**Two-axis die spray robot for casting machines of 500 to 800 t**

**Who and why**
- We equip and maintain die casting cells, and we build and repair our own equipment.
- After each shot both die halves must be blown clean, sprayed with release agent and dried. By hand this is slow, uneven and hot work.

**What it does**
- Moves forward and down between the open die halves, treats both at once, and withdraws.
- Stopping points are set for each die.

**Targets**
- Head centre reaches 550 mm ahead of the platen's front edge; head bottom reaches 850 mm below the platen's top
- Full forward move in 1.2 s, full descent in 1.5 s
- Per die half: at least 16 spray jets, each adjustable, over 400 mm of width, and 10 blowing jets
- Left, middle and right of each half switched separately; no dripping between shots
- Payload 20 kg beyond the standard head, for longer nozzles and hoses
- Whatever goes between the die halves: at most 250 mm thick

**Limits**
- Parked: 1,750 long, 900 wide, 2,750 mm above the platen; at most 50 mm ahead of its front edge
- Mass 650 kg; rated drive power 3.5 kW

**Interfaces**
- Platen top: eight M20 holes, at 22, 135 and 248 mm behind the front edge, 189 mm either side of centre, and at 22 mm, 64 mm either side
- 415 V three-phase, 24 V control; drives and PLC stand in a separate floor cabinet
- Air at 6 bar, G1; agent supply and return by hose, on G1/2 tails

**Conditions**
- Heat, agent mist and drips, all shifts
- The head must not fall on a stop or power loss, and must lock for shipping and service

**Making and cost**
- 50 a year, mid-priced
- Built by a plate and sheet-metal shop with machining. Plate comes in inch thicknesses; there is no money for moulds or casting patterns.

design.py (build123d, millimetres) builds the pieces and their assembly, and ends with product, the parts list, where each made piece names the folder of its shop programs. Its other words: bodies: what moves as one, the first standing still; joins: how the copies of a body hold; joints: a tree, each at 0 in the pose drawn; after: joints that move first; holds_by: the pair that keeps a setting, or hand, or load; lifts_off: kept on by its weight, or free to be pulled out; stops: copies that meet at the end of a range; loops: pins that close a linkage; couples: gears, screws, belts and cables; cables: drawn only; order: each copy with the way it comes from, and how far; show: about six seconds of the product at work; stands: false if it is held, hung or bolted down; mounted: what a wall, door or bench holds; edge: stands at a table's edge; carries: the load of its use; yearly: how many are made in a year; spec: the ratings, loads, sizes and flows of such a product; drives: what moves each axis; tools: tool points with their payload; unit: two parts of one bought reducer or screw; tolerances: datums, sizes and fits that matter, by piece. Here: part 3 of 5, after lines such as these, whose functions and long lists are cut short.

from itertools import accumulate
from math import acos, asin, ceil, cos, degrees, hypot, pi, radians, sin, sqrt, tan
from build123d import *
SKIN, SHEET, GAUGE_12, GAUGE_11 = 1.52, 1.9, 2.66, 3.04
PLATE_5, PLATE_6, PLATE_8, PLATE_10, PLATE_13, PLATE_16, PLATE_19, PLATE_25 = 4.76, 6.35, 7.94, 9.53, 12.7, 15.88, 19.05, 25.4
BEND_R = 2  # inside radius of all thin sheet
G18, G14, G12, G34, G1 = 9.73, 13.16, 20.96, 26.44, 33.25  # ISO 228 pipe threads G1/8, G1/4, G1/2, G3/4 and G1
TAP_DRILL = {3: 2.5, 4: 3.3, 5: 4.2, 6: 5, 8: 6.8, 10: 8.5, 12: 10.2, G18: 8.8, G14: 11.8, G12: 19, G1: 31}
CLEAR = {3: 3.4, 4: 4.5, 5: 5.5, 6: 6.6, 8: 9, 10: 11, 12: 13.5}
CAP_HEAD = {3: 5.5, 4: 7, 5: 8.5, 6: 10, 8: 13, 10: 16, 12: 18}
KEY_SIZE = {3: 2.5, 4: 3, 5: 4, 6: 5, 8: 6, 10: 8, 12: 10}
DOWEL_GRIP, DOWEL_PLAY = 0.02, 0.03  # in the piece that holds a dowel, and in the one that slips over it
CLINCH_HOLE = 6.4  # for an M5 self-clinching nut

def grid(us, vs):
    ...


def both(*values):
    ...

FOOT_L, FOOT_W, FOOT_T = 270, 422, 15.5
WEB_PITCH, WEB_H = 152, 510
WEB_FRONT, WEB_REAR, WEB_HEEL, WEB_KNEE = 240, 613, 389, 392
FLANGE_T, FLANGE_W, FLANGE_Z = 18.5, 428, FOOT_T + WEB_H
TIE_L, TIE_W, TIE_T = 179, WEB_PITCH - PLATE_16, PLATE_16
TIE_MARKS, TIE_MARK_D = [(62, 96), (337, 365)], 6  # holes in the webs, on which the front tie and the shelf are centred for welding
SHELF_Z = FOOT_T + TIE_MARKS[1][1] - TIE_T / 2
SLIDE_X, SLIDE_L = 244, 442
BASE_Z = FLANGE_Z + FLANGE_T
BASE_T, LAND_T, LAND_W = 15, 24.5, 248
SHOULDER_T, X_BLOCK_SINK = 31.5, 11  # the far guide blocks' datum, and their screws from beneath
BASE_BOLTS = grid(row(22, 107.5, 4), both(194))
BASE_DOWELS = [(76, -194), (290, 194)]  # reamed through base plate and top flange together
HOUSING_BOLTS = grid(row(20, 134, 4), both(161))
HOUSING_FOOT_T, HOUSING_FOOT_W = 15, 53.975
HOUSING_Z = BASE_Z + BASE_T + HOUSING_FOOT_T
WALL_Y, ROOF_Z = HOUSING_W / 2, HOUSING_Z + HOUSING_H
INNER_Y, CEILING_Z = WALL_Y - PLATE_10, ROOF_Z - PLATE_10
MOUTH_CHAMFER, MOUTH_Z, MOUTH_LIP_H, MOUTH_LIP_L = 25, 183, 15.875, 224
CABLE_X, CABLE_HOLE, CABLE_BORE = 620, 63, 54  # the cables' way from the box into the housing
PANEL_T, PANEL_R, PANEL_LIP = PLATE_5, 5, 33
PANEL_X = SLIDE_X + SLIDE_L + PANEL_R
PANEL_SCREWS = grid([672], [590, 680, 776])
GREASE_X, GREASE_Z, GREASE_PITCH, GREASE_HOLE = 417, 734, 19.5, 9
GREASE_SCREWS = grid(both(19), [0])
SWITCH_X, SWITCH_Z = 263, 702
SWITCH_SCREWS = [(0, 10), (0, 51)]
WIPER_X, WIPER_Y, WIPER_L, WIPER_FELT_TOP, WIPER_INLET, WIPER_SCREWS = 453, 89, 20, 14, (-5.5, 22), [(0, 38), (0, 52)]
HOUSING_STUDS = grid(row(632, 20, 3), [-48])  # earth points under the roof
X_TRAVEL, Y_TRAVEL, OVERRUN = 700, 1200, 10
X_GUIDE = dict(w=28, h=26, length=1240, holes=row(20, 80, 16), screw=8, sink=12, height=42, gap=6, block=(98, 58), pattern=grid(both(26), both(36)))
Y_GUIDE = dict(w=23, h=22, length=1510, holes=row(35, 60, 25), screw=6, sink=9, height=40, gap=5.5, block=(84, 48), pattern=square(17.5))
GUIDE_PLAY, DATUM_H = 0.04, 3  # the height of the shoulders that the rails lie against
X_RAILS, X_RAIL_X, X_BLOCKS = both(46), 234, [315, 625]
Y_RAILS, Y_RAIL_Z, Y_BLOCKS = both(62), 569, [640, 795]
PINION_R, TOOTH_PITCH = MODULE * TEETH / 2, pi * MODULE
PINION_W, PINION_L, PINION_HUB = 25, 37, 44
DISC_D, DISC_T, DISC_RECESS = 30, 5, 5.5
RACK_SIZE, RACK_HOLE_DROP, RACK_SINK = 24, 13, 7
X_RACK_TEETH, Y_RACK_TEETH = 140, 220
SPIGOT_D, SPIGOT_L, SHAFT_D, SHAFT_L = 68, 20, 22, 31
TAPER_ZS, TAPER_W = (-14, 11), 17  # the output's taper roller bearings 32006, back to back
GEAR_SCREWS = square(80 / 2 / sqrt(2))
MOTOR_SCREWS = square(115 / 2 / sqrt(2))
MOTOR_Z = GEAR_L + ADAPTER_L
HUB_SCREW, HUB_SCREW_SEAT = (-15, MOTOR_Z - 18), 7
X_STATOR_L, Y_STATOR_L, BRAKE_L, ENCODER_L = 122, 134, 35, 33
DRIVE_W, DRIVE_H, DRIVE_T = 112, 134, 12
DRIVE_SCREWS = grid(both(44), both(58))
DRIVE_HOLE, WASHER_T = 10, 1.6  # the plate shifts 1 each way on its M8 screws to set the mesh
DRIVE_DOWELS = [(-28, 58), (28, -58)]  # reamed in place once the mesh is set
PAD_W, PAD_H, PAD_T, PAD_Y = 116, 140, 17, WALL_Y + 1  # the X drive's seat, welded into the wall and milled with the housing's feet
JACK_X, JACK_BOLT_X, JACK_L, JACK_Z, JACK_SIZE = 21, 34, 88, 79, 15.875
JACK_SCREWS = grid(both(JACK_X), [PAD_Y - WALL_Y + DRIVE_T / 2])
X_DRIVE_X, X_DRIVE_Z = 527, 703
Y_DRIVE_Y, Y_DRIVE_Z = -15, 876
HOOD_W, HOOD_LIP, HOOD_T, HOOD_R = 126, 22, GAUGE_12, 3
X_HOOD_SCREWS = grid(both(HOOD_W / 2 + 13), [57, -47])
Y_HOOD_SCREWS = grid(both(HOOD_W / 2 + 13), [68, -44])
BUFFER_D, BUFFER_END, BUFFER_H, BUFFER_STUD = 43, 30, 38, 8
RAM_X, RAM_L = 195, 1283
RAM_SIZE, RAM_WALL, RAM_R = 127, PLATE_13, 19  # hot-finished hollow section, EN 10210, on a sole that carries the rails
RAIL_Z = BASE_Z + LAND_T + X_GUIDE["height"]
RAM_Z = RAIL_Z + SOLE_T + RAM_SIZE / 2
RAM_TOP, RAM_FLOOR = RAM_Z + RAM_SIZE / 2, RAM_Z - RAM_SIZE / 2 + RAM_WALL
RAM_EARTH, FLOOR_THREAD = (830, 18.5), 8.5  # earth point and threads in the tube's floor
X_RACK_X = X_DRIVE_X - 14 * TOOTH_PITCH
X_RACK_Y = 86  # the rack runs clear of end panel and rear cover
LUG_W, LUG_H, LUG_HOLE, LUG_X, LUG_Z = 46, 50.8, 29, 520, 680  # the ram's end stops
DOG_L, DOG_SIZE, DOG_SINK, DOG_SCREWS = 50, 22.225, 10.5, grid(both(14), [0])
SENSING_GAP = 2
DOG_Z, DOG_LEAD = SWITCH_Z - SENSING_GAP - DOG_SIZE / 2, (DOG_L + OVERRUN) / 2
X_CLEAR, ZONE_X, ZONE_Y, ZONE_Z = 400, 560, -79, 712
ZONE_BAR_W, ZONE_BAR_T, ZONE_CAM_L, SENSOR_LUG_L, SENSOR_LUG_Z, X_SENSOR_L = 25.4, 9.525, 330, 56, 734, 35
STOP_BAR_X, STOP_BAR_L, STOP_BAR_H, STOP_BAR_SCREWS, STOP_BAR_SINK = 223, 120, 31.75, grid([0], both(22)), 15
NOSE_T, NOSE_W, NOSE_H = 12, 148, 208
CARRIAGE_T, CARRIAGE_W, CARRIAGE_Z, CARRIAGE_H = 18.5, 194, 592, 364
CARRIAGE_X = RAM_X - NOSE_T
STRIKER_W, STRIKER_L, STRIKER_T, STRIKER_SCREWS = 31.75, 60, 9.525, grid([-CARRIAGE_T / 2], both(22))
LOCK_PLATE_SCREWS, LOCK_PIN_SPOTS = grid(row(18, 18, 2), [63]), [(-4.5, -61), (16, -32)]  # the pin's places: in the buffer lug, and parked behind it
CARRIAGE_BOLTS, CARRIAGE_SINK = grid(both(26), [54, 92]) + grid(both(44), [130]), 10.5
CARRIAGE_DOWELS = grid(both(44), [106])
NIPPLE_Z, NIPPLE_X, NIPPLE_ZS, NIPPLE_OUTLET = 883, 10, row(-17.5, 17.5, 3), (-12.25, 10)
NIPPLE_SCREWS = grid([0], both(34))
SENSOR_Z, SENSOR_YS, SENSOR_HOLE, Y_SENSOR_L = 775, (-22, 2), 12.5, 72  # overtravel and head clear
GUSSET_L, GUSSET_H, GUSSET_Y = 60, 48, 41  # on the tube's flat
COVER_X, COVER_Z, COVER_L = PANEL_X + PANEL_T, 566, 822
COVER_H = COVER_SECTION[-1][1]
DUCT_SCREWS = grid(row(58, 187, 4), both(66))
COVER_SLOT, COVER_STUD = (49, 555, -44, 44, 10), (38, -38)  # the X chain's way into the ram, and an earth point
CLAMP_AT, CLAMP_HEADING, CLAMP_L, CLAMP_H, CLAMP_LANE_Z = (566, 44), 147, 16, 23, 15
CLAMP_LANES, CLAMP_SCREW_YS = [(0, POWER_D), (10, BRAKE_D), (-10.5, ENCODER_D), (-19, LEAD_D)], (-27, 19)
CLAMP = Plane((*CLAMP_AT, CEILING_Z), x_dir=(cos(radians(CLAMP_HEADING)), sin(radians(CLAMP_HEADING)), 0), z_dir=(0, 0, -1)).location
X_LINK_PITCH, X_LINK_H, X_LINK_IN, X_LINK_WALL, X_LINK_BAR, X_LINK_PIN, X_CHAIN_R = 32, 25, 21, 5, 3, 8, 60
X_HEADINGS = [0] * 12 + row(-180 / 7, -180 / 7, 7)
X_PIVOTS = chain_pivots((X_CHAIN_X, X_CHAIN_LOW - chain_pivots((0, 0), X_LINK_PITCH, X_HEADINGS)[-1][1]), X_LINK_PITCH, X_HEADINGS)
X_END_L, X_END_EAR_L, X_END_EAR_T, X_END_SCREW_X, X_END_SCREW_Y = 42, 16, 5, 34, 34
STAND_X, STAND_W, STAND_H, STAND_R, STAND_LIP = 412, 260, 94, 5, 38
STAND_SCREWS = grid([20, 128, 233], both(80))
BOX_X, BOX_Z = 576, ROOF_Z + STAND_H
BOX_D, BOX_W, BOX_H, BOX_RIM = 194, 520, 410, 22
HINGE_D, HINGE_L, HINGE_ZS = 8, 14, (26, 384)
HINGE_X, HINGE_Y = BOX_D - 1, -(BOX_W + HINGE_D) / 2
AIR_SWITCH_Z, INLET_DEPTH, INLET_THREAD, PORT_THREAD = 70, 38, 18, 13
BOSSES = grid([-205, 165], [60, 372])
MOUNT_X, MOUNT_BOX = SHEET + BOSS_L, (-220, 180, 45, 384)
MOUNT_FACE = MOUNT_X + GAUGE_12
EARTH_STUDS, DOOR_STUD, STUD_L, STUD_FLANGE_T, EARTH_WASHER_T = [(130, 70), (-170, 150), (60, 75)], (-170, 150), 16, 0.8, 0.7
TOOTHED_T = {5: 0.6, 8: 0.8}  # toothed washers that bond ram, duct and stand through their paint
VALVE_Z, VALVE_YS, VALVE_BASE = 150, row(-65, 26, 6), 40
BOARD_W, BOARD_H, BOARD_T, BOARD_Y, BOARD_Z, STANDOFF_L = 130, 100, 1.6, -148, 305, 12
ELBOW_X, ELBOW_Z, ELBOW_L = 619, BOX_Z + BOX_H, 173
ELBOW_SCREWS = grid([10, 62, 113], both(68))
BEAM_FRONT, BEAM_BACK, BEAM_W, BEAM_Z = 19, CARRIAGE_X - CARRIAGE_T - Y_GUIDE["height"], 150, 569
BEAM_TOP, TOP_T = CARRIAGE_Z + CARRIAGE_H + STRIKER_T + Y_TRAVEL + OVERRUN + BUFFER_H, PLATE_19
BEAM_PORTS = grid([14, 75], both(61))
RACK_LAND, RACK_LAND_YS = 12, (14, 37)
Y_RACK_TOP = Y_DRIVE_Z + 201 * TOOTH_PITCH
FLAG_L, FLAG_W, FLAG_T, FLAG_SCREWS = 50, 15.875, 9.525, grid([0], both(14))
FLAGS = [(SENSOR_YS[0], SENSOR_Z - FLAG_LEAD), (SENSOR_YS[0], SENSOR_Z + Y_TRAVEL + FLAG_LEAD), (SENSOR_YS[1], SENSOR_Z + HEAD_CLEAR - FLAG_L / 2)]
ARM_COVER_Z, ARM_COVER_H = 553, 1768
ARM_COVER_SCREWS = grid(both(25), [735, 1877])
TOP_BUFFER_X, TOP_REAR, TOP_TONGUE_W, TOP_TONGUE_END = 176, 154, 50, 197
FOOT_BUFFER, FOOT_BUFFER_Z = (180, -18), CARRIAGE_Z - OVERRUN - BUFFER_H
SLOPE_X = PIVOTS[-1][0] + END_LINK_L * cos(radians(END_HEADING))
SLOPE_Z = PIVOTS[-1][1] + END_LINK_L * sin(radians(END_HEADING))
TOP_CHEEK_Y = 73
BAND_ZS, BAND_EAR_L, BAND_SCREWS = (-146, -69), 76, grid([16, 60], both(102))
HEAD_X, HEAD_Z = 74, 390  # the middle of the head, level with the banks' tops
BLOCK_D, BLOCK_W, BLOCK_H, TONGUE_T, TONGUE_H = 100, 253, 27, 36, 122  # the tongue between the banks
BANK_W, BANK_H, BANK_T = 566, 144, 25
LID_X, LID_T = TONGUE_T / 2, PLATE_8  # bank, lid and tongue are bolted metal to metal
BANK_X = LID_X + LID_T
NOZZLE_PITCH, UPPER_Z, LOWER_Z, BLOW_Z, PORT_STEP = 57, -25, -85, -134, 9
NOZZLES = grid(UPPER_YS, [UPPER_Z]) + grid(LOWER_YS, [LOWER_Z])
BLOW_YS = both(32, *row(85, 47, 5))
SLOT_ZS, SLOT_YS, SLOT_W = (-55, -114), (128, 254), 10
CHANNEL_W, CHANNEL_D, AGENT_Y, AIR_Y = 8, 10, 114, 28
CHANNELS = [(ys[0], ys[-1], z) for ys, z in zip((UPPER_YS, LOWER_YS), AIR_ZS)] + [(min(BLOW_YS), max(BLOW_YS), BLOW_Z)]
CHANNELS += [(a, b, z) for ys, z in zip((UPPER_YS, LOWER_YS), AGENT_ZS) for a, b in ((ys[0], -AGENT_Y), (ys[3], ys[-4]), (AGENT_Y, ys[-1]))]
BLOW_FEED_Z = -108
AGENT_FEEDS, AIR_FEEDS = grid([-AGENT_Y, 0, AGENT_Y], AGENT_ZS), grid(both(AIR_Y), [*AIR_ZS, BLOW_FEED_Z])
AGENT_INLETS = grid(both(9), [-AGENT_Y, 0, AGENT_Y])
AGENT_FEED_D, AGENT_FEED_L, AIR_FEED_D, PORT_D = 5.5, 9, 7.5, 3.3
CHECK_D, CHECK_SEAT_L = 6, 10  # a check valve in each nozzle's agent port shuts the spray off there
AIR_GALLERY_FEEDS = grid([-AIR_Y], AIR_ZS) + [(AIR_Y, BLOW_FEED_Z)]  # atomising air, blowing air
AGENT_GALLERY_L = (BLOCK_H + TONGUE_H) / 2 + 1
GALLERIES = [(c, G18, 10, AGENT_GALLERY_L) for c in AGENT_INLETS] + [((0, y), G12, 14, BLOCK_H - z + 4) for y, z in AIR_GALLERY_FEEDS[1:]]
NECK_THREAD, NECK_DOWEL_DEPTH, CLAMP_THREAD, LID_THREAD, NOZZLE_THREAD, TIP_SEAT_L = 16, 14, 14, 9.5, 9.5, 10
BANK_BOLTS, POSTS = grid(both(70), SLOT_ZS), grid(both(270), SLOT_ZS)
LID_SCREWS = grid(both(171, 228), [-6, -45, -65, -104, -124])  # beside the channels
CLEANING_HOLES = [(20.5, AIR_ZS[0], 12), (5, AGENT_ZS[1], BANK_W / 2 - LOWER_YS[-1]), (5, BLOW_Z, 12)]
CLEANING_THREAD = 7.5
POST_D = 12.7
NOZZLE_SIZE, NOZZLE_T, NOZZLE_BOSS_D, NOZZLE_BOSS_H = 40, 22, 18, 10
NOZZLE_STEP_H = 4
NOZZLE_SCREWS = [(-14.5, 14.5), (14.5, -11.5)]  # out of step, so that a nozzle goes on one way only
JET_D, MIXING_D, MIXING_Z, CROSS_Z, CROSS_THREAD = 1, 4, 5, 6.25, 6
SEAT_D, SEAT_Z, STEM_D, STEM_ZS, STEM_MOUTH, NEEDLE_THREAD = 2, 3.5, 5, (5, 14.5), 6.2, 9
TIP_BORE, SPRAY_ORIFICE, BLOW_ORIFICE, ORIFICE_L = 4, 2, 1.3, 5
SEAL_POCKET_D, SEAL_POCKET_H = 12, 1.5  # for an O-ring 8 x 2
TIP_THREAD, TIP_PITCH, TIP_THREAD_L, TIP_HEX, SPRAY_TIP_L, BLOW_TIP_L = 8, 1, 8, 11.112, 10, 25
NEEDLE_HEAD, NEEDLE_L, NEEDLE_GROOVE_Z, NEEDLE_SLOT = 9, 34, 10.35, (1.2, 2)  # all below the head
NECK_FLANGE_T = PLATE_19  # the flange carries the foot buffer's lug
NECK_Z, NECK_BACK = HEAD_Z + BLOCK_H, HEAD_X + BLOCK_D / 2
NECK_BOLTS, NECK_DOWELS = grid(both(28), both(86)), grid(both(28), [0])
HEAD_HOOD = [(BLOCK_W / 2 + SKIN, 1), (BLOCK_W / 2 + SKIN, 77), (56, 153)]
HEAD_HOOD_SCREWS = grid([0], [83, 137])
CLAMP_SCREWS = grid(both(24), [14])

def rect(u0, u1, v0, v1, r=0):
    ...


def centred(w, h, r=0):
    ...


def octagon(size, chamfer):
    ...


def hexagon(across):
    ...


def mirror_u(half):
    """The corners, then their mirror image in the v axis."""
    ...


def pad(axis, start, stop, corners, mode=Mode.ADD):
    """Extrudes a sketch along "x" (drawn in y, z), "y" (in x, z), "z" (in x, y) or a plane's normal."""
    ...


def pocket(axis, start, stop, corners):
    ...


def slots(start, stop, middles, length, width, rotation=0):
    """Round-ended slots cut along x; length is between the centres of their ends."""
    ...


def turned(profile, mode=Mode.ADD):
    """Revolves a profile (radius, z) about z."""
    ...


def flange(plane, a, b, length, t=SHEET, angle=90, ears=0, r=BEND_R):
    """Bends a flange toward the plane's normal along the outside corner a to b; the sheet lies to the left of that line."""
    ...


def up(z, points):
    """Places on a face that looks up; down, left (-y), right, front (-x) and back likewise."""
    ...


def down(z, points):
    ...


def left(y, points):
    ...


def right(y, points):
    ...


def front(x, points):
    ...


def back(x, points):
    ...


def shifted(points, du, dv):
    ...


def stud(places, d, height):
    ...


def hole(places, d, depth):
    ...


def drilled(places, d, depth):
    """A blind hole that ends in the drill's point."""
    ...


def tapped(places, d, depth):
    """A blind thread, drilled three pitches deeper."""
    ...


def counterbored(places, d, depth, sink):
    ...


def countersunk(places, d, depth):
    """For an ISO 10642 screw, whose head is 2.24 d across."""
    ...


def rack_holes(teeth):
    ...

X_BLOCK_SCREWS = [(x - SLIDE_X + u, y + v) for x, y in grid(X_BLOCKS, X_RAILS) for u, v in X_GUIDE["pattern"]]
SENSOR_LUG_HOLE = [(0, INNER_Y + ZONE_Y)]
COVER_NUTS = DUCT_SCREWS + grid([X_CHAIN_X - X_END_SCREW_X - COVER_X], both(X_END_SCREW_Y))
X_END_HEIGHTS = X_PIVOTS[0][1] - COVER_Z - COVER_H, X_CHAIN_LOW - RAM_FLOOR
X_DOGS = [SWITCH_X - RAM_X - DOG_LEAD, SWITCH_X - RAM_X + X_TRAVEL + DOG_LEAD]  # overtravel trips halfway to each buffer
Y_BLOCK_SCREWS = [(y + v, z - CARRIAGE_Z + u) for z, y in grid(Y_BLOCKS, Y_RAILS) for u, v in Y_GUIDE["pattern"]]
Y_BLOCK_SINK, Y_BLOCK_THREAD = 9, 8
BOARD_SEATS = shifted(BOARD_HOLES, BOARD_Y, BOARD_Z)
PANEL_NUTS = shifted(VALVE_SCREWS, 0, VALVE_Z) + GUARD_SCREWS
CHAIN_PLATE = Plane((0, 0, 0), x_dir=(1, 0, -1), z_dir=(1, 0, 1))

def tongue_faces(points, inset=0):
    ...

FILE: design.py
def make_head_block():
    top = lambda points: up(BLOCK_H, points)
    with BuildPart() as p:
        pad("y", -BLOCK_W / 2, BLOCK_W / 2, mirror_u([(TONGUE_T / 2, -TONGUE_H), (TONGUE_T / 2, 0), (BLOCK_D / 2, 0), (BLOCK_D / 2, BLOCK_H)]))
        for point, d, thread, depth in GALLERIES:
            drilled(top([point]), TAP_DRILL[d], depth)
            hole(top([point]), d, thread)
        hole(down(-TONGUE_H, AGENT_INLETS), TAP_DRILL[G18], AGENT_GALLERY_L)
        hole(down(-TONGUE_H, AGENT_INLETS), G18, PORT_THREAD)
        hole(tongue_faces(AGENT_FEEDS), AGENT_FEED_D, AGENT_FEED_L)
        hole(tongue_faces(AGENT_FEEDS + AIR_FEEDS), SEAL_POCKET_D, SEAL_POCKET_H)
        hole(back(TONGUE_T / 2, AIR_GALLERY_FEEDS), AIR_FEED_D, TONGUE_T)
        hole(back(TONGUE_T / 2, BANK_BOLTS), 8, TONGUE_T)
        tapped(top(NECK_BOLTS), 10, NECK_THREAD)
        drilled(top(NECK_DOWELS), 7.8, NECK_DOWEL_DEPTH + 3)
        hole(top(NECK_DOWELS), 8 - DOWEL_GRIP, NECK_DOWEL_DEPTH)
        tapped(left(-BLOCK_W / 2, CLAMP_SCREWS) + right(BLOCK_W / 2, CLAMP_SCREWS), 8, CLAMP_THREAD)
    return p.part


NOZZLE_SEATS = [c for y, z in NOZZLES for c in shifted(NOZZLE_SCREWS, y, z)]
BANK_OUTLINE = rect(-BANK_W / 2, BANK_W / 2, -BANK_H, 0)


def bank_ends(x, z):
    return left(-BANK_W / 2, [(x, z)]) + right(BANK_W / 2, [(x, z)])


def make_spray_bank():
    """Its back, with the channels, is at x = 0, its top at z = 0."""
    with BuildPart() as p:
        pad("x", 0, BANK_T, BANK_OUTLINE)
        for a, b, z in CHANNELS:
            slots(0, CHANNEL_D, [((a + b) / 2, z)], b - a, CHANNEL_W)
        slots(0, CHANNEL_D, grid(both(AIR_Y), [(BLOW_FEED_Z + BLOW_Z) / 2]), BLOW_FEED_Z - BLOW_Z, CHANNEL_W, 90)
        slots(0, BANK_T, grid(both(sum(SLOT_YS) / 2), SLOT_ZS), SLOT_YS[1] - SLOT_YS[0], SLOT_W)
        for step in both(PORT_STEP):
            hole(back(BANK_T, shifted(NOZZLES, 0, step)), PORT_D, BANK_T - CHANNEL_D)
        hole(back(BANK_T, shifted(NOZZLES, 0, -PORT_STEP)), CHECK_D, CHECK_SEAT_L)
        for x, z, depth in CLEANING_HOLES:
            drilled(bank_ends(x, z), TAP_DRILL[4], depth)
            hole(bank_ends(x, z), 4, CLEANING_THREAD)
        tapped(back(BANK_T, NOZZLE_SEATS), 4, NOZZLE_THREAD)
        hole(back(BANK_T, grid(BLOW_YS, [BLOW_Z])), TIP_THREAD - TIP_PITCH, BANK_T - CHANNEL_D)
        hole(back(BANK_T, grid(BLOW_YS, [BLOW_Z])), TIP_THREAD, TIP_SEAT_L)
        counterbored(back(BANK_T, BANK_BOLTS), 8, BANK_T, 8.5)
        counterbored(back(BANK_T, POSTS), 6, BANK_T, 6.5)
        tapped(front(0, LID_SCREWS), 4, LID_THREAD)
    return p.part


def make_bank_lid():
    """Closes the channels; it is bedded on the bank in anaerobic flange sealant."""
    with BuildPart() as p:
        pad("x", 0, LID_T, BANK_OUTLINE)
        hole(back(LID_T, AGENT_FEEDS), AGENT_FEED_D, LID_T)
        hole(back(LID_T, AIR_FEEDS), AIR_FEED_D, LID_T)
        hole(back(LID_T, BANK_BOLTS), CLEAR[8], LID_T)
        hole(back(LID_T, POSTS), CLEAR[6], LID_T)
        countersunk(front(0, LID_SCREWS), 4, LID_T)
    return p.part


def make_bank_post():
    with BuildPart() as p:
        turned([(3, -LID_X), (POST_D / 2 - 0.5, -LID_X), (POST_D / 2, 0.5 - LID_X), (POST_D / 2, LID_X - 0.5), (POST_D / 2 - 0.5, LID_X), (3, LID_X)])
    return p.part


NOZZLE_AIR, NOZZLE_AGENT, NOZZLE_CROSS = [(0, PORT_STEP)], [(0, -PORT_STEP)], left(-NOZZLE_SIZE / 2, [(0, CROSS_Z)])
NOZZLE_STEP_Z, NOZZLE_TOP = NOZZLE_T + NOZZLE_STEP_H, NOZZLE_T + NOZZLE_BOSS_H
STEM_MOUTH_Z = STEM_ZS[1] - (TIP_THREAD - TIP_PITCH - STEM_MOUTH) / 2 / tan(radians(59))
STEM_LEAD_IN = (STEM_MOUTH - STEM_D) / 2 / tan(radians(30))


def make_nozzle_body():
    """Agent passes the needle's seat and the cross hole; the air jet takes it up the mixing tube and out of the tip."""
    with BuildPart() as p:
        pad("z", 0, NOZZLE_T, octagon(NOZZLE_SIZE, 2))
        with BuildSketch(Plane.XY.offset(NOZZLE_T)):
            SlotCenterToCenter(2 * PORT_STEP, NOZZLE_BOSS_D, rotation=90)
        extrude(amount=NOZZLE_STEP_H)
        stud(up(NOZZLE_T, NOZZLE_AIR), NOZZLE_BOSS_D, NOZZLE_BOSS_H)
        hole(down(0, NOZZLE_AIR + NOZZLE_AGENT), SEAL_POCKET_D, SEAL_POCKET_H)
        tip, needle = up(NOZZLE_TOP, NOZZLE_AIR), up(NOZZLE_STEP_Z, NOZZLE_AGENT)
        hole(tip, JET_D, NOZZLE_TOP)
        drilled(tip, MIXING_D, NOZZLE_TOP - MIXING_Z)
        drilled(tip, TIP_THREAD - TIP_PITCH, TIP_SEAT_L + 3 * TIP_PITCH)
        hole(tip, TIP_THREAD, TIP_SEAT_L)
        hole(needle, SEAT_D, NOZZLE_STEP_Z)
        hole(needle, STEM_D - 0.2, NOZZLE_STEP_Z - SEAT_Z)
        hole(needle, STEM_D, NOZZLE_STEP_Z - STEM_ZS[0])
        drilled(needle, TIP_THREAD - TIP_PITCH, NOZZLE_STEP_Z - STEM_ZS[1])  # the needle's O-ring passes the thread untouched
        hole(needle, TIP_THREAD, NEEDLE_THREAD)
        with Locations(*up(STEM_MOUTH_Z, NOZZLE_AGENT)):
            Cone(STEM_D / 2, STEM_MOUTH / 2, STEM_LEAD_IN, align=(Align.CENTER, Align.CENTER, Align.MAX), mode=Mode.SUBTRACT)
        drilled(NOZZLE_CROSS, TAP_DRILL[4], NOZZLE_SIZE / 2 + PORT_STEP)
        hole(NOZZLE_CROSS, 4, CROSS_THREAD)
        hole(up(NOZZLE_T, NOZZLE_SCREWS), CLEAR[4], NOZZLE_T)
    return p.part


def make_check_valve():
    """A cartridge with its own O-ring, shut in between bank and nozzle. Its ball and spring are left out"""
    with BuildPart() as p:
        turned(rect(SEAT_D / 2 + 0.5, CHECK_D / 2 - 0.02, -CHECK_SEAT_L, SEAL_POCKET_H - 0.1))
    return p.part


def tip_profile(length):
    """The outside of a tip, from its thread's end to its nose."""
    r, corner = TIP_THREAD / 2, TIP_HEX / sqrt(3)
    return [(r - 0.7, -TIP_THREAD_L), (r, 0.7 - TIP_THREAD_L), (r, -2), (r - 0.75, -2), (r - 0.75, 0), (corner, 0), (corner, 3.5), (5, 3.5), (5, length - 2), (3, length)]


def make_tip(length, orifice):
    with BuildPart() as p:
        turned([(0, -TIP_THREAD_L), *tip_profile(length), (0, length)])
        pad("z", -TIP_THREAD_L, length, hexagon(TIP_HEX), Mode.INTERSECT)
        drilled(down(-TIP_THREAD_L, [(0, 0)]), TIP_BORE, TIP_THREAD_L + length - ORIFICE_L)
        hole(up(length, [(0, 0)]), orifice, ORIFICE_L + 1)
    return p.part


def make_spray_tip():
    return make_tip(SPRAY_TIP_L, SPRAY_ORIFICE)


def make_blow_tip():
    return make_tip(BLOW_TIP_L, BLOW_ORIFICE)


NEEDLE_PROFILE = [(0.5, 1.9), (1.3, 6.5), (1.3, 8.5), (2.1, 8.5), (2.45, 8.85), (2.45, 9.7), (1.7, 9.7), (1.7, 11), (2.45, 11), (2.45, 17), (4, 18.55), (4, 26), (3.3, 26), (3.3, 28),
                  (NEEDLE_HEAD / 2, 28), (NEEDLE_HEAD / 2, NEEDLE_L - 0.8), (NEEDLE_HEAD / 2 - 0.8, NEEDLE_L)]


def make_needle():
    """Meters the agent in the nozzle's own seat, and shuts it 1.3 turns further in; its O-ring seals it and keeps the setting."""
    with BuildPart() as p:
        turned([(0, NEEDLE_PROFILE[0][1]), *NEEDLE_PROFILE, (0, NEEDLE_L)])
        pocket("z", NEEDLE_L - NEEDLE_SLOT[1], NEEDLE_L, centred(2 * NEEDLE_HEAD, NEEDLE_SLOT[0]))
    return p.part


def make_push_in_fitting(thread, across, hose, height):
    with BuildPart() as p:
        pad("z", 0, 7, hexagon(across))
        turned([(0, -0.4 * thread - 3), (thread / 2, -0.4 * thread - 3), (thread / 2, 7), (across / 2 - 0.3, 7), (across / 2 - 0.3, height), (0, height)])
        hole(up(height, [(0, 0)]), hose - 3, 2 * height)
    return p.part


def hood_face(inset):
    (side, low), (_, shoulder), (crown, top) = HEAD_HOOD
    run = inset * hypot(side - crown, top - shoulder) / (top - shoulder)
    return mirror_u([(side - inset, low), (side - inset, shoulder - (run - inset) * (top - shoulder) / (side - crown)), (crown - run, top)])


def make_head_hood():
    face, back_set = Plane((-BLOCK_D / 2 - SKIN, 0, 0), x_dir=(0, 1, 0), z_dir=(1, 0, 0)), BEND_R + SKIN
    edges = mirror_u(HEAD_HOOD)
    with BuildPart() as p:
        pad(face, 0, SKIN, hood_face(back_set))
        for k, trims in ((0, (BLOCK_H + 1, 2)), (1, (2, 6)), (3, (6, 2)), (4, (2, BLOCK_H + 1))):
            a, b = Vector(*edges[k]), Vector(*edges[k + 1])
            way = (b - a).normalized()
            flange(face, tuple(a + way * trims[0])[:2], tuple(b - way * trims[1])[:2], BLOCK_D + SKIN, SKIN)
        for s in (-1, 1):  # the tails that the clamp bars hold
            pad("y", s * BLOCK_W / 2, s * (BLOCK_W / 2 + SKIN), rect(6 - BLOCK_D / 2, BLOCK_D / 2, HEAD_HOOD[0][1], BLOCK_H + 4))
        hole(front(-BLOCK_D / 2 - SKIN, HEAD_HOOD_SCREWS), CLEAR[5], SKIN)
        hole(left(-BLOCK_W / 2 - SKIN, CLAMP_SCREWS) + right(BLOCK_W / 2 + SKIN, CLAMP_SCREWS), CLEAR[8], SKIN)
    return p.part


def make_hood_back():
    with BuildPart() as p:
        pad("x", 0, SKIN, mirror_u(HEAD_HOOD))
        hole(back(SKIN, HEAD_HOOD_SCREWS), CLEAR[5], SKIN)
    return p.part


def make_clamp_bar():
    with BuildPart() as p:
        pad("x", -BLOCK_D / 2, BLOCK_D / 2, rect(0, PLATE_13, CLAMP_SCREWS[0][1] - PLATE_25 / 2, CLAMP_SCREWS[0][1] + PLATE_25 / 2))
        hole(right(PLATE_13, CLAMP_SCREWS), CLEAR[8], PLATE_13)
    return p.part


# ================================================================ standard parts
def shank(d, length, top=0):
    return [(0, -length), (0.4 * d, -length), (d / 2, 0.1 * d - length), (d / 2, top)]


def make_cap_screw(d, length):
    with BuildPart() as p:
        turned([*shank(d, length), (CAP_HEAD[d] / 2, 0), (CAP_HEAD[d] / 2, 0.9 * d), (CAP_HEAD[d] / 2 - 0.1 * d, d), (0, d)])
        pocket("z", 0.45 * d, d, hexagon(KEY_SIZE[d]))
    return p.part


def make_button_screw(d, length):
    r, h = {3: 5.7, 4: 7.6, 5: 9.5, 6: 10.5, 8: 14}[d] / 2, 0.55 * d
    with BuildPart() as p:
        turned([*shank(d, length), (r, 0), (r, 0.15 * h), (0.8 * r, 0.62 * h), (0.45 * r, h), (0, h)])
        pocket("z", 0.3 * h, h, hexagon(0.6 * d))
    return p.part


def make_countersunk_screw(d, length):
    with BuildPart() as p:
        turned([*shank(d, length, -0.62 * d), (1.12 * d, 0), (0, 0)])
        pocket("z", -0.44 * d, 0, hexagon(0.62 * d))
    return p.part


def make_set_screw(d, length):
    with BuildPart() as p:
        turned([*shank(d, length), (0, 0)])
        pocket("z", -0.5 * d, 0, hexagon(0.5 * d))
    return p.part


def make_weld_stud():
    with BuildPart() as p:
        stud(up(0, [(0, 0)]), 7.5, STUD_FLANGE_T)
        stud(up(0, [(0, 0)]), 6, STUD_L)
    return p.part


def make_nut(d, across, height):
    with BuildPart() as p:
        pad("z", 0, height, hexagon(across))
        hole(up(height, [(0, 0)]), d, height)
    return p.part


def make_ring(bore, outside, height):
    with BuildPart() as p:
        turned(rect(bore / 2, outside / 2, 0, height))
    return p.part


def make_clinch_nut():
    with BuildPart() as p:
        turned([(2.5, -0.9), (CLINCH_HOLE / 2, -0.9), (CLINCH_HOLE / 2, 0), (4.35, 0), (4.35, 2), (2.5, 2)])
    return p.part


def make_dowel(d, length):
    with BuildPart() as p:
        turned([*shank(d, 0, length - 0.1 * d), (0.4 * d, length), (0, length)])
    return p.part


def make_o_ring(bore, cord):
    with BuildPart() as p:
        Torus((bore + cord) / 2, cord / 2)
    return p.part


# ================================================================ where each copy stands, and the order of assembly
# Screws go in with medium threadlocker; pipe threads, tips and the screws in the valve box's walls with sealant.
PLACES, BODIES, JOINS = {}, {"frame": []}, []
UP, DOWN, FRONT, BACK, LEFT, RIGHT = (0, 0, 1), (0, 0, -1), (-1, 0, 0), (1, 0, 0), (0, -1, 0), (0, 1, 0)
HALF_TURN = Rot(0, 0, 180)


def place(piece, places, body="frame"):
    """Notes where copies of a piece stand, and gives their names."""
    known = PLACES.setdefault(piece, [])
    names = [f"{piece}-{len(known) + k + 1}" for k in range(len(places))]
    known += places
    BODIES.setdefault(body, []).extend(names)
    return names


def where(copy):
    piece, _, number = copy.rpartition("-")
    return PLACES[piece][int(number) - 1]


def on(copies, places):
    """The places, given in a piece's own frame, on each of these copies."""
    return [where(copy) * p for copy in copies for p in places]


def join(kind, copies, others):
    JOINS.extend([a, b, kind] for a in copies for b in others)


def put(copies, travel, way=None):
    """Steps that bring the copies in from that way, or each along its own z."""
    steps = {}
    for copy in copies:
        steps.setdefault(way or tuple(round(v, 4) for v in Plane(where(copy)).z_dir), []).append(copy)
    return [{"put": names, "from": axis, "travel": travel} for axis, names in steps.items()]


def aside(name, steps, travel, way):
    """Builds a group on the bench, then brings it in."""
    return [{"group": name, "steps": steps}, {"put": ["@" + name], "from": way, "travel": travel}]


def screws(kind, d, length, places, body="frame"):
    return put(place(f"{kind} screw M{d}x{length}", places, body), length + 20)


def pressed(piece, places, holder, body="frame"):
    copies = place(piece, places, body)
    join("press", copies, holder)
    return copies


def bonded(kind, d, length, places, body="frame"):
    """Screws on toothed washers."""
    return put(place(f"Earth washer M{d}", places, body), 20) + screws(kind, d, length, [p * Pos(0, 0, TOOTHED_T[d]) for p in places], body)


def earth_nuts(seats, body="frame"):
    return put(place("Earth washer", seats, body), 30) + put(place("Nut M6", [seat * Pos(0, 0, EARTH_WASHER_T) for seat in seats], body), 30)


def earth_points(studs, body="frame"):
    return put(studs, 30) + earth_nuts(on(studs, [Pos(0, 0, STUD_FLANGE_T)]), body)


# ---------------------------------------------------------------- pedestal: MIG fillet welds
TIE_YS = both(WEB_PITCH / 2)
foot = place("Foot plate", [Pos()])
webs = place("Pedestal web", up(FOOT_T, grid([0], [-WEB_PITCH, 0, WEB_PITCH])))

RISERS = [(TIE_MARKS[0][0] - TIE_T / 2, FOOT_T), (WEB_FRONT + 2, SHELF_Z - TIE_L), (WEB_FRONT + 2 + TIE_L, FLANGE_Z - TIE_L)]
risers = place("Web tie", [Plane((x + TIE_T, y, z), x_dir=UP, z_dir=FRONT).location for x, z in RISERS for y in TIE_YS])
treads = place("Web tie", [Pos(x, y, z + TIE_L) for x, z in RISERS[:2] for y in TIE_YS])
top_flange = place("Top flange", [Pos(SLIDE_X, 0, FLANGE_Z)])
join("weld", webs, foot + top_flange)
for k in (0, 1):
    join("weld", (risers + treads)[k::2], webs[k:k + 2])
base = place("Base plate", [Pos(SLIDE_X, 0, BASE_Z)])
base_dowels = pressed("Dowel 10x30", on(base, up(BASE_T - 30, BASE_DOWELS)), top_flange)
ORDER = [{"put": foot}, *put(webs, 60, UP), *put(risers, 540, UP), *put(treads, 350, UP), *put(top_flange, 40, UP), *put(base_dowels, 40)]

# ---------------------------------------------------------------- ram and carriage
ram, sole = place("Ram tube", [Pos(RAM_X, 0, RAM_Z)], "ram"), place("Ram sole", [Pos(RAM_X, 0, RAIL_Z)], "ram")
rack_bar = place("Rack bar", [Pos(X_RACK_X, X_RACK_Y, X_DRIVE_Z - PINION_R)], "ram")
nose = place("Nose flange", [Pos(CARRIAGE_X, 0, CARRIAGE_Z)], "ram")
gussets = place("Nose gusset", up(RAM_TOP, grid([RAM_X], both(GUSSET_Y))), "ram")
LUG_REACH = PLATE_19 + BUFFER_H + OVERRUN
ram_lugs = place("Stop lug", [Pos(x, -RAM_SIZE / 2, LUG_Z) * HALF_TURN for x in (LUG_X - LUG_REACH, LUG_X + LUG_REACH + X_TRAVEL)], "ram")
zone_cam = place("Zone cam", [Pos(ZONE_X + X_CLEAR, -RAM_SIZE / 2, ZONE_Z)], "ram")
RAM_EARTH_SEAT = on(ram, up(RAM_FLOOR - RAM_Z, [RAM_EARTH]))
join("weld", sole + rack_bar + nose + gussets + ram_lugs + zone_cam, ram)
join("weld", gussets + sole, nose)
x_rails = place("X rail", down(RAIL_Z, grid([X_RAIL_X], X_RAILS)), "ram")
x_rack = place("X rack", [where(rack_bar[0])], "ram")
stop_bar = place("Stop bar", [Pos(STOP_BAR_X, 0, RAIL_Z - DATUM_H)], "ram")
dogs = place("Switch dog", on(ram, up(DOG_Z - RAM_Z, grid(X_DOGS, [RAM_SIZE / 2]))), "ram")
lock_plate = place("Lock plate", [Pos(RAM_X, RAM_SIZE / 2, CARRIAGE_Z)], "ram")
lock_pin = place("Lock pin", on(lock_plate, right(PLATE_13, LOCK_PIN_SPOTS[1:])), "ram")  # parked, so that the arm can run
carriage = place("Carriage", [Pos(CARRIAGE_X, 0, CARRIAGE_Z)], "ram")
striker = place("Striker plate", on(carriage, [Pos(0, 0, CARRIAGE_H)]), "ram")
nose_dowels = pressed("Dowel 8x24", on(nose, back(NOSE_T - 24, CARRIAGE_DOWELS)), nose, "ram")
upright = lambda y, z: Plane((BEAM_BACK, y, z), x_dir=UP, z_dir=BACK).location
y_blocks = place("Y guide block", [upright(*c) for c in grid(Y_RAILS, Y_BLOCKS)], "ram")
SENSORS, SENSOR_X = grid(SENSOR_YS, [SENSOR_Z]), BEAM_BACK + FLAG_T + SENSING_GAP
sensors = place("Y sensor", back(SENSOR_X, SENSORS), "ram")
sensor_nuts = place("Sensor nut", back(RAM_X, SENSORS), "ram")
nipple_block = place("Nipple block", left(-CARRIAGE_W / 2, [(CARRIAGE_X - CARRIAGE_T / 2, NIPPLE_Z)]), "ram")
x_blocks = place("X guide block", down(RAIL_Z, grid(X_BLOCKS, X_RAILS)))
rail_seats = lambda guide: up(guide["h"] - guide["sink"], grid(guide["holes"], [0]))
rack_seats = lambda teeth: right(RACK_SIZE - RACK_SINK, grid(rack_holes(teeth), [-RACK_HOLE_DROP]))
carriage_steps = [{"put": carriage}, *put(y_blocks, 40, FRONT), *screws("Cap", 6, 16, on(carriage, back(-Y_BLOCK_SINK, Y_BLOCK_SCREWS)), "ram"),
                  *put(striker, 20), *screws("Countersunk", 5, 20, on(striker, up(STRIKER_T, STRIKER_SCREWS)), "ram")]
# Both rails are pressed to the sole's rib and the far blocks to the base plate's shoulder; the near blocks find their place on their rail before they are tightened
ORDER += aside("slide", [
    {"put": ram}, *put(sole, 40, DOWN), *put(rack_bar, 40, RIGHT), *put(ram_lugs + zone_cam, 40, LEFT), *put(nose, 40, FRONT), *put(gussets, 70, UP),
    *put(x_rails, 40), *screws("Cap", 8, 25, on(x_rails, rail_seats(X_GUIDE)), "ram"),
    *put(x_rack, 40, RIGHT), *screws("Cap", 6, 30, on(x_rack, rack_seats(X_RACK_TEETH)), "ram"),
    *put(stop_bar, 40, DOWN), *screws("Cap", 8, 30, on(stop_bar, down(STOP_BAR_SINK - STOP_BAR_H, STOP_BAR_SCREWS)), "ram"),
    *put(dogs, 30, RIGHT), *screws("Cap", 5, 20, on(dogs, right(DOG_SIZE - DOG_SINK, DOG_SCREWS)), "ram"), *bonded("Button", 5, 8, RAM_EARTH_SEAT, "ram"),
    *put(lock_plate, 40, RIGHT), *screws("Cap", 8, 25, on(lock_plate, right(PLATE_13, LOCK_PLATE_SCREWS)), "ram"), *put(lock_pin, 80, RIGHT),
    *put(x_blocks[:2], RAM_L, BACK), *put(x_blocks[2:], RAM_L, BACK), *put(base, 40, DOWN), *screws("Cap", 10, 25, on(base, down(X_BLOCK_SINK, X_BLOCK_SCREWS)))], 60, UP)
ORDER += screws("Cap", 12, 30, on(base, up(BASE_T, BASE_BOLTS))) + put(nose_dowels, 40, FRONT) + aside("carriage", carriage_steps, 40, FRONT)
ORDER += screws("Cap", 10, 20, on(carriage, front(CARRIAGE_SINK - CARRIAGE_T, CARRIAGE_BOLTS)), "ram") + put(sensors, 90, BACK) + put(sensor_nuts, 40)
ORDER += put(nipple_block, 30) + screws("Cap", 5, 16, on(nipple_block, up(14 - 5.5, NIPPLE_SCREWS)), "ram")

# ---------------------------------------------------------------- slide housing
X_DRIVE = Plane((X_DRIVE_X, PAD_Y + DRIVE_T, X_DRIVE_Z), x_dir=FRONT, z_dir=RIGHT).location
halves = [place(f"Housing {side} half", [Pos(SLIDE_X, 0, HOUSING_Z)]) for side in ("far", "near")]
housing_feet = place("Housing foot", [Pos(SLIDE_X + SLIDE_L / 2, 0, BASE_Z + BASE_T) * turn * Pos(0, HOUSING_BOLTS[1][1], 0) for turn in (Pos(), HALF_TURN)])
housing_lug, sensor_lug = place("Stop lug", [Pos(LUG_X, -INNER_Y, LUG_Z)]), place("Sensor lug", [Pos(ZONE_X, -INNER_Y, SENSOR_LUG_Z)])
drive_pad, mouth_lip = place("Drive pad", [X_DRIVE * Pos(0, 0, -DRIVE_T)]), place("Mouth lip", [Pos(SLIDE_X + MOUTH_CHAMFER, 0, CEILING_Z)])
housing_studs = place("Weld stud", down(CEILING_Z, HOUSING_STUDS))
join("weld", halves[0] + housing_feet[1:] + housing_lug + sensor_lug + mouth_lip + housing_studs, halves[1])
join("weld", housing_feet[:1] + drive_pad + mouth_lip, halves[0])
x_buffers = place("Buffer", on(housing_lug, front(-PLATE_19 / 2, [(LUG_HOLE, 0)]) + back(PLATE_19 / 2, [(LUG_HOLE, 0)])))
x_switch = place("X switch", [Pos(SWITCH_X, INNER_Y, SWITCH_Z)])
x_sensor = place("X sensor", up(ZONE_Z + ZONE_BAR_T + SENSING_GAP, [(ZONE_X, ZONE_Y)]))
WIPER = Pos(WIPER_X, INNER_Y, X_DRIVE_Z - PINION_R)
wiper = place("Rack wiper", [WIPER]) + place("Wiper felt", [WIPER])
clamp, bush = place("Cable clamp", [CLAMP]), place("Cable bush", [where(drive_pad[0])])
join("snap", bush, drive_pad)
distributor = place("Grease distributor", left(-WALL_Y, [(GREASE_X, GREASE_Z)]))
ORDER += aside("housing", [
    {"put": halves[1]}, *put(housing_lug + sensor_lug, 60, RIGHT), *put(halves[0], 30, RIGHT), *put(drive_pad, 30), *put(mouth_lip, 40, FRONT), *put(housing_feet, 40, DOWN),
    *earth_points(housing_studs), *put(x_buffers + bush, 25), *put(x_sensor, 40), *put(place("Sensor nut", on(sensor_lug, up(ZONE_BAR_T, SENSOR_LUG_HOLE))), 25),
    *put(x_switch, 60, FRONT), *screws("Cap", 5, 16, on(x_switch, right(PLATE_10, SWITCH_SCREWS))),
    *put(wiper, 30, LEFT), *screws("Cap", 5, 16, on(wiper[:1], left(-8, WIPER_SCREWS))), *put(clamp, 30), *screws("Cap", 5, 30, on(clamp, up(CLAMP_H, grid([0], CLAMP_SCREW_YS)))),
    *put(distributor, 30), *screws("Cap", 5, 20, on(distributor, up(14, GREASE_SCREWS)))], 300, UP)
ORDER += screws("Cap", 10, 25, on(base, up(BASE_T + HOUSING_FOOT_T, HOUSING_BOLTS)))

# ---------------------------------------------------------------- drives
Y_DRIVE = Plane((CARRIAGE_X + DRIVE_T, Y_DRIVE_Y, Y_DRIVE_Z), x_dir=RIGHT, z_dir=BACK).location


def drive(axis, frame, body, length, mesh):
    """The steps that build a drive on its plate; mesh is the angle at which the rack lies."""
    along = lambda *zs: [frame * Pos(0, 0, z) for z in zs]
    way = tuple(Plane(frame).z_dir)
    away, shaft = tuple(-v for v in way), frame * Rot(0, 0, mesh)
    slow, fast = f"{axis} pinion", f"{axis} rotor"
    plate = place("Drive plate", [frame], body)
    gearhead = place(f"{axis} gearhead case", [frame], body) + place(f"{axis} gearhead bearing", along(76), body)
    gearhead += place(f"{axis} gearhead output bearing", along(*TAPER_ZS), body)
    gearhead += place(f"{axis} gearhead output", [shaft], slow) + place(f"{axis} gearhead input", [frame], fast)
    motor = place(f"{axis} motor stator", along(MOTOR_Z), body) + place(f"{axis} motor bearing", along(MOTOR_Z + 4, MOTOR_Z + length - 16), body)
    motor += place(f"{axis} motor brake", along(MOTOR_Z + length), body) + place(f"{axis} motor encoder", along(MOTOR_Z + length + BRAKE_L), body)
    motor += place(f"{axis} motor rotor", along(MOTOR_Z), fast)
    join("clamp", gearhead[-1:], motor[-1:])
    key, pinion = place("Key", [shaft], slow), pressed("Pinion", [shaft * Pos(0, 0, -SPIGOT_L)], gearhead[-2:-1], slow)
    disc = place("End disc", on(pinion, down(DISC_RECESS - PINION_L, [(0, 0)])), slow)
    return [{"put": gearhead}, *put(key, 20, tuple(Plane(shaft).x_dir)), *put(plate, 70, away), *screws("Cap", 6, 20, on(plate, down(-DRIVE_T, GEAR_SCREWS)), body),
            *put(pinion, 50, away), *put(disc, 20), *screws("Countersunk", 6, 16, on(disc, up(DISC_T, [(0, 0)])), slow),
            *put(motor, 60, way), *screws("Cap", 8, 25, on(motor[:1], up(10, MOTOR_SCREWS)), body),
            *put(place("Cap screw M6x20", on(plate, right(HUB_SCREW_SEAT, [HUB_SCREW])), fast), 70)]


def drive_screws(plate, body):
    return put(place("Washer M8", on([plate], up(0, DRIVE_SCREWS)), body), 20) + screws("Cap", 8, 25, on([plate], up(WASHER_T, DRIVE_SCREWS)), body)


def drive_dowels(plate, seat, body):
    return put(pressed("Dowel 8x24", on([plate], up(-24, DRIVE_DOWELS)), seat, body), 40)


jack = place("Jack block", [X_DRIVE * Pos(0, JACK_Z, WALL_Y - PAD_Y - DRIVE_T)])
ORDER += aside("X drive", drive("X", X_DRIVE, "frame", X_STATOR_L, -90), 90, RIGHT) + drive_screws("Drive plate-1", "frame")
ORDER += put(jack, 30) + screws("Cap", 8, 25, on(jack, up(JACK_SIZE, grid(both(JACK_BOLT_X), [0]))))
for k, spot in enumerate(JACK_SCREWS):
    screw, nut = place("Cap screw M6x30", on(jack, right(DRIVE_H / 2 + 30 - JACK_Z, [spot]))), place("Nut M6", on(jack, right(JACK_SIZE / 2, [spot])))
    ORDER += aside(f"jack screw {k + 1}", [{"put": screw}, *put(nut, 30, DOWN)], 40, UP)
ORDER += drive_dowels("Drive plate-1", drive_pad, "frame")

# ---------------------------------------------------------------- arm
SLOPE = Pos(SLOPE_X, 0, SLOPE_Z)
beam = place("Beam", [Pos(BEAM_FRONT, 0, BEAM_Z)], "arm")
y_rails = place("Y rail", [upright(y, Y_RAIL_Z) for y in Y_RAILS], "arm")
y_rack = place("Y rack", [Plane((BEAM_BACK + RACK_LAND, Y_DRIVE_Y + PINION_R, Y_RACK_TOP), x_dir=DOWN, z_dir=LEFT).location], "arm")
flags = place("Sensor flag", back(BEAM_BACK, FLAGS), "arm")
top_plate = place("Top plate", [Pos(BEAM_FRONT, 0, BEAM_TOP)], "arm")
top_cheeks = place("Top cheek", [SLOPE * Pos(0, y, 0) for y in both(TOP_CHEEK_Y + PLATE_10 / 2)], "arm")
chain_plate = place("Chain plate", [SLOPE * CHAIN_PLATE.location], "arm")
join("weld", top_cheeks, top_plate + chain_plate)
top_buffer, foot_buffer = place("Buffer", down(BEAM_TOP, [(TOP_BUFFER_X, 0)]), "arm"), place("Buffer", up(FOOT_BUFFER_Z, [FOOT_BUFFER]), "arm")
# The far rail is pressed to the beam's shoulder; the near one is held loosely by its lowest screws, and tightened as the arm runs through the blocks
near_seats = on(y_rails[:1], rail_seats(Y_GUIDE))
ORDER += aside("arm", [
    {"put": beam}, *put(y_rails, 40), *screws("Cap", 6, 25, near_seats[:7] + on(y_rails[1:], rail_seats(Y_GUIDE)), "arm"),
    *put(y_rack, 40, BACK), *screws("Cap", 6, 30, on(y_rack, rack_seats(Y_RACK_TEETH)), "arm"),
    *put(flags, 40), *screws("Countersunk", 5, 20, on(flags, up(FLAG_T, FLAG_SCREWS)), "arm"),
    *aside("top bracket", [{"put": top_plate}, *put(top_cheeks, 30, UP), *put(chain_plate, 30), *put(top_buffer, 20)], 60, UP),
    *put(place("Cap screw M10x40", on(top_plate, up(TOP_T, BEAM_PORTS)), "arm"), 42)], 450, UP)
ORDER += screws("Cap", 6, 25, near_seats[7:], "arm")
ORDER += [{"group": "Y drive", "steps": drive("Y", Y_DRIVE, "ram", Y_STATOR_L, 0)}, {"put": ["@Y drive"], "path": [(62, 0, 0), (0, 0, 200)]}]
ORDER += drive_screws("Drive plate-2", "ram") + drive_dowels("Drive plate-2", carriage, "ram")
stand = place("Box stand", [Pos(STAND_X, 0, ROOF_Z)])
roof_grommet = place("Roof grommet", [Pos(CABLE_X, 0, ROOF_Z + PLATE_5)])
join("snap", roof_grommet, halves[0])
ORDER += [{"put": stand, "path": [(0, 0, 2), (300, 0, 0)]}] + bonded("Cap", 8, 16, on(stand, up(PLATE_5, STAND_SCREWS))) + put(roof_grommet, 25)

# ---------------------------------------------------------------- neck and head
HEAD = Pos(HEAD_X, 0, HEAD_Z)
neck_flange = place("Neck flange", [where(beam[0])], "arm")
neck_legs = place("Neck leg", up(NECK_Z + PLATE_13, grid([HEAD_X - BLOCK_D / 2 + PLATE_10, NECK_BACK], [0])), "arm")
neck_foot = place("Neck foot", [Pos(HEAD_X, 0, NECK_Z)], "arm")
buffer_lug = place("Buffer lug", [Pos(NECK_BACK, 0, BEAM_Z)], "arm")
join("weld", neck_legs, neck_flange + neck_foot)
join("weld", buffer_lug, neck_flange + neck_legs[1:])
head_block = place("Head block", [HEAD], "arm")
head_dowels = pressed("Dowel 8x24", on(head_block, up(BLOCK_H - NECK_DOWEL_DEPTH, NECK_DOWELS)), head_block, "arm")
posts = place("Bank post", on(head_block, back(0, POSTS)), "arm")


def nozzle(spot):
    """The steps that build a nozzle, with the seal put on its needle first, and bring it to its bank."""
    way, body = tuple(Plane(spot).z_dir), place("Nozzle body", [spot], "arm")
    needle = place("Needle", on(body, up(0, NOZZLE_AGENT)), "arm")
    seal = place("Needle seal", on(needle, [Pos(0, 0, NEEDLE_GROOVE_Z)]), "arm")
    return aside(body[0].lower(), [
        {"put": body}, *screws("Set", 4, 5, on(body, NOZZLE_CROSS), "arm"), *aside(needle[0].lower(), [{"put": needle}, *put(seal, 15, tuple(-v for v in way))], 40, way),
        *put(place("Spray tip", on(body, up(NOZZLE_TOP, NOZZLE_AIR)), "arm"), 20)], 20, way)


def bank(name, frame):
    """The steps that build one face of the head and bolt it to the block."""
    way = tuple(Plane(frame).x_dir)
    plate, lid = place("Spray bank", [frame * Pos(BANK_X, 0, 0)], "arm"), place("Bank lid", [frame * Pos(LID_X, 0, 0)], "arm")
    join("glue", lid, plate)
    spots = on(plate, back(BANK_T, NOZZLES))
    on_spots = lambda places: [spot * p for spot in spots for p in places]
    feed_seals = place("Feed seal", [frame * p for p in back(LID_X - SEAL_POCKET_H / 2, AGENT_FEEDS + AIR_FEEDS)], "arm")
    return put(feed_seals, 60) + aside(name, [
        {"put": plate}, *put(lid, 20, tuple(-v for v in way)), *screws("Countersunk", 4, 16, on(lid, front(0, LID_SCREWS)), "arm"),
        *screws("Button", 4, 6, on(plate, [p for x, z, _ in CLEANING_HOLES for p in bank_ends(x, z)]), "arm"),
        *put(place("Check valve", on_spots(up(0, NOZZLE_AGENT)), "arm"), 20), *put(place("Nozzle seal", on_spots(up(SEAL_POCKET_H / 2, NOZZLE_AIR + NOZZLE_AGENT)), "arm"), 20),
        *[step for spot in spots for step in nozzle(spot)], *screws("Cap", 4, 30, on_spots(up(NOZZLE_T, NOZZLE_SCREWS)), "arm"),
        *put(place("Blow tip", on(plate, back(BANK_T, grid(BLOW_YS, [BLOW_Z]))), "arm"), 50)], 60, way) + screws("Cap", 8, 40, on(plate, back(BANK_T - 8.5, BANK_BOLTS)), "arm")


head_steps = [{"put": head_block}, *bank("rear bank", HEAD), *bank("front bank", HEAD * HALF_TURN)]
head_steps += put(posts[:2], 40, LEFT) + put(posts[2:], 40, RIGHT) + screws("Cap", 6, 40, on(["Spray bank-1", "Spray bank-2"], back(BANK_T - 6.5, POSTS)), "arm")
head_steps += put(place("Agent fitting", on(head_block, up(BLOCK_H, AGENT_INLETS)), "arm") + place("Air fitting", on(head_block, up(BLOCK_H, grid([0], both(AIR_Y)))), "arm"), 30)
head_steps += put(head_dowels + place("Plug G18", on(head_block, down(-TONGUE_H, AGENT_INLETS)), "arm"), 40)
head_hood, hood_back = place("Head hood", [HEAD], "arm"), place("Hood back", [HEAD * Pos(BLOCK_D / 2, 0, 0)], "arm")
clamp_bars = place("Clamp bar", [HEAD * turn * Pos(0, BLOCK_W / 2 + SKIN, 0) for turn in (Pos(), HALF_TURN)], "arm")
neck_steps = [{"put": neck_foot}, *put(neck_legs, 30, UP), *put(neck_flange, 30, UP), *put(buffer_lug, 30, BACK), *put(foot_buffer, 20),
              {"put": hood_back, "path": [(3, 0, 0), (0, -300, 0)]}, *screws("Button", 5, 10, on(hood_back, back(SKIN, HEAD_HOOD_SCREWS)), "arm")]
ORDER += [{"group": "neck", "steps": neck_steps}, {"put": ["@neck"], "path": [(0, 0, -22), (-260, 0, 0)]}] + screws("Cap", 10, 40, on(neck_flange, down(-NECK_FLANGE_T, BEAM_PORTS)), "arm")
ORDER += [{"group": "head", "steps": head_steps}, {"put": ["@head"], "path": [(0, 0, -31), (-260, 0, 0)]}] + screws("Cap", 10, 25, on(neck_foot, up(PLATE_13, NECK_BOLTS)), "arm")
ORDER += put(head_hood, 140, FRONT) + screws("Button", 5, 10, on(head_hood, front(-BLOCK_D / 2 - SKIN, HEAD_HOOD_SCREWS)), "arm")
ORDER += put(clamp_bars, 60, UP) + screws("Cap", 8, 25, on(clamp_bars, right(PLATE_13, CLAMP_SCREWS)), "arm")

# ---------------------------------------------------------------- covers and hoods: TIG seams
arm_cover, band = place("Arm cover", [Pos(BEAM_FRONT - SKIN, 0, ARM_COVER_Z)], "arm"), place("Top band", [SLOPE], "arm")
ORDER += put(arm_cover, 180, FRONT) + screws("Button", 5, 10, front(BEAM_FRONT - SKIN, ARM_COVER_SCREWS), "arm")
ORDER += put(band, 200, UP) + screws("Button", 5, 8, on(chain_plate, up(SKIN, BAND_SCREWS)), "arm")
Y_HOOD = Pos(CARRIAGE_X, Y_DRIVE_Y, Y_DRIVE_Z)
hood_roof, hood_cheeks = place("Hood roof", [Y_HOOD], "ram"), place("Hood cheek", [Y_HOOD], "ram") + place("Hood cheek left", [Y_HOOD], "ram")
join("weld", hood_cheeks, hood_roof)
ORDER += aside("Y hood", [{"put": hood_roof}, *put(hood_cheeks[:1], 30, RIGHT), *put(hood_cheeks[1:], 30, LEFT)], 220, UP)
ORDER += screws("Button", 5, 10, on(hood_roof, back(HOOD_T, Y_HOOD_SCREWS)), "ram")
side_hood = place("Side hood", [Pos(X_DRIVE_X, WALL_Y, X_DRIVE_Z)])
ORDER += put(side_hood, 160, UP) + screws("Button", 5, 10, on(side_hood, right(HOOD_T, X_HOOD_SCREWS)))
end_panel = place("End panel", [Pos(PANEL_X, 0, COVER_Z)])
rear_cover, tray = place("Rear cover", [Pos(COVER_X, 0, COVER_Z)]), place("Cover tray", [Pos(COVER_X, 0, COVER_Z)])
cap, duct = place("Cover cap", [Pos(COVER_X + COVER_L, 0, COVER_Z)]), place("Cable duct", [Pos(COVER_X, 0, COVER_Z + COVER_H)])
join("weld", rear_cover, end_panel + tray + cap)
join("weld", tray, end_panel + cap)
cover_nuts = pressed("Clinch nut", on(rear_cover, down(COVER_H - SHEET, COVER_NUTS)), rear_cover)
cover_stud = place("Weld stud", on(rear_cover, up(COVER_H, [COVER_STUD])))
join("weld", cover_stud, rear_cover)
ORDER += aside("rear cover", [{"put": rear_cover}, *put(cover_nuts, 20), *put(tray, 30, DOWN), *put(end_panel, 30, FRONT), *put(cap, 30, BACK), *earth_points(cover_stud)], COVER_L + 40, BACK)
ORDER += screws("Button", 5, 12, left(-WALL_Y - PANEL_T, PANEL_SCREWS) + right(WALL_Y + PANEL_T, PANEL_SCREWS))

# ---------------------------------------------------------------- X chain: its lower run lies on the ram's floor, its upper one under the duct
X_LINKS = [Location((x, 0, z), (0, -heading, 0)) for (x, z), heading in zip(X_PIVOTS, X_HEADINGS + [0])]
x_chain_ends = place("X chain fixed end", [Pos(X_LINKS[0].position)]) + place("X chain moving end", X_LINKS[-1:], "ram")
x_pivots = lambda link, body: put(place("X chain pivot", on(link, left(-X_LINK_IN - X_LINK_WALL, [(0, 0)]) + right(X_LINK_IN + X_LINK_WALL, [(0, 0)])), body), 20)
x_chain_steps = [{"put": x_chain_ends[:1]}]
for k, spot in enumerate(X_LINKS[:-1]):
    link = place("X chain link", [spot], f"X link {k + 1}")
    x_chain_steps += put(link, 30, tuple(Plane(spot).x_dir)) + x_pivots(link, f"X link {k + 1}")
ORDER += aside("X chain", x_chain_steps + put(x_chain_ends[1:], 30, FRONT) + x_pivots(x_chain_ends[1:], "ram"), 170, UP)
for end, height, body in zip(x_chain_ends, X_END_HEIGHTS, ("frame", "ram")):
    ORDER += put(place("Cap screw M5x12", on([end], up(X_END_EAR_T - height, grid([-X_END_SCREW_X], both(X_END_SCREW_Y)))), body), 170)
ORDER += put(duct, 60, UP) + bonded("Button", 5, 8, on(duct, up(SHEET, DUCT_SCREWS)))

# ---------------------------------------------------------------- valve box
BOX = Pos(BOX_X, 0, BOX_Z)
INSIDE_Y = BOX_W / 2 - SHEET
shell, floor, roof = place("Box shell", [BOX]), place("Box floor", [BOX]), place("Box roof", [BOX * Pos(0, 0, BOX_H)])
door_frame, door_seal = place("Door frame", [BOX * Pos(BOX_D, 0, BOX_H / 2)]), place("Door seal", [BOX * Pos(BOX_D, 0, BOX_H / 2)])
bosses = place("Panel boss", on(shell, back(SHEET, BOSSES)))
HINGES = [BOX * Pos(HINGE_X, HINGE_Y, z) for z in HINGE_ZS]
hinge_pins = place("Hinge pin leaf", HINGES)
join("weld", floor + roof + door_frame + bosses + hinge_pins, shell)
join("weld", floor + roof, door_frame)
join("glue", door_seal, door_frame)
roof_nuts = pressed("Clinch nut", down(ELBOW_Z - SHEET, shifted(ELBOW_SCREWS, ELBOW_X, 0)), roof)
panel = place("Mounting panel", [BOX * Pos(MOUNT_X, 0, 0)])
panel_nuts = pressed("Clinch nut", on(panel, front(0, PANEL_NUTS)), panel)
standoffs, earth_studs = pressed("Standoff", on(panel, back(0, BOARD_SEATS)), panel), pressed("Earth stud", on(panel, back(0, EARTH_STUDS)), panel)
board = place("Valve board", on(panel, back(STANDOFF_L, [(BOARD_Y, BOARD_Z)])))
valve_base, guard = place("Valve base", [BOX * Pos(MOUNT_FACE, 0, VALVE_Z)]), place("Splash guard", [BOX * Pos(MOUNT_FACE, 0, 0)])
agent_valves = place("Agent valve", on(valve_base, back(VALVE_BASE, grid(VALVE_YS, [0]))))
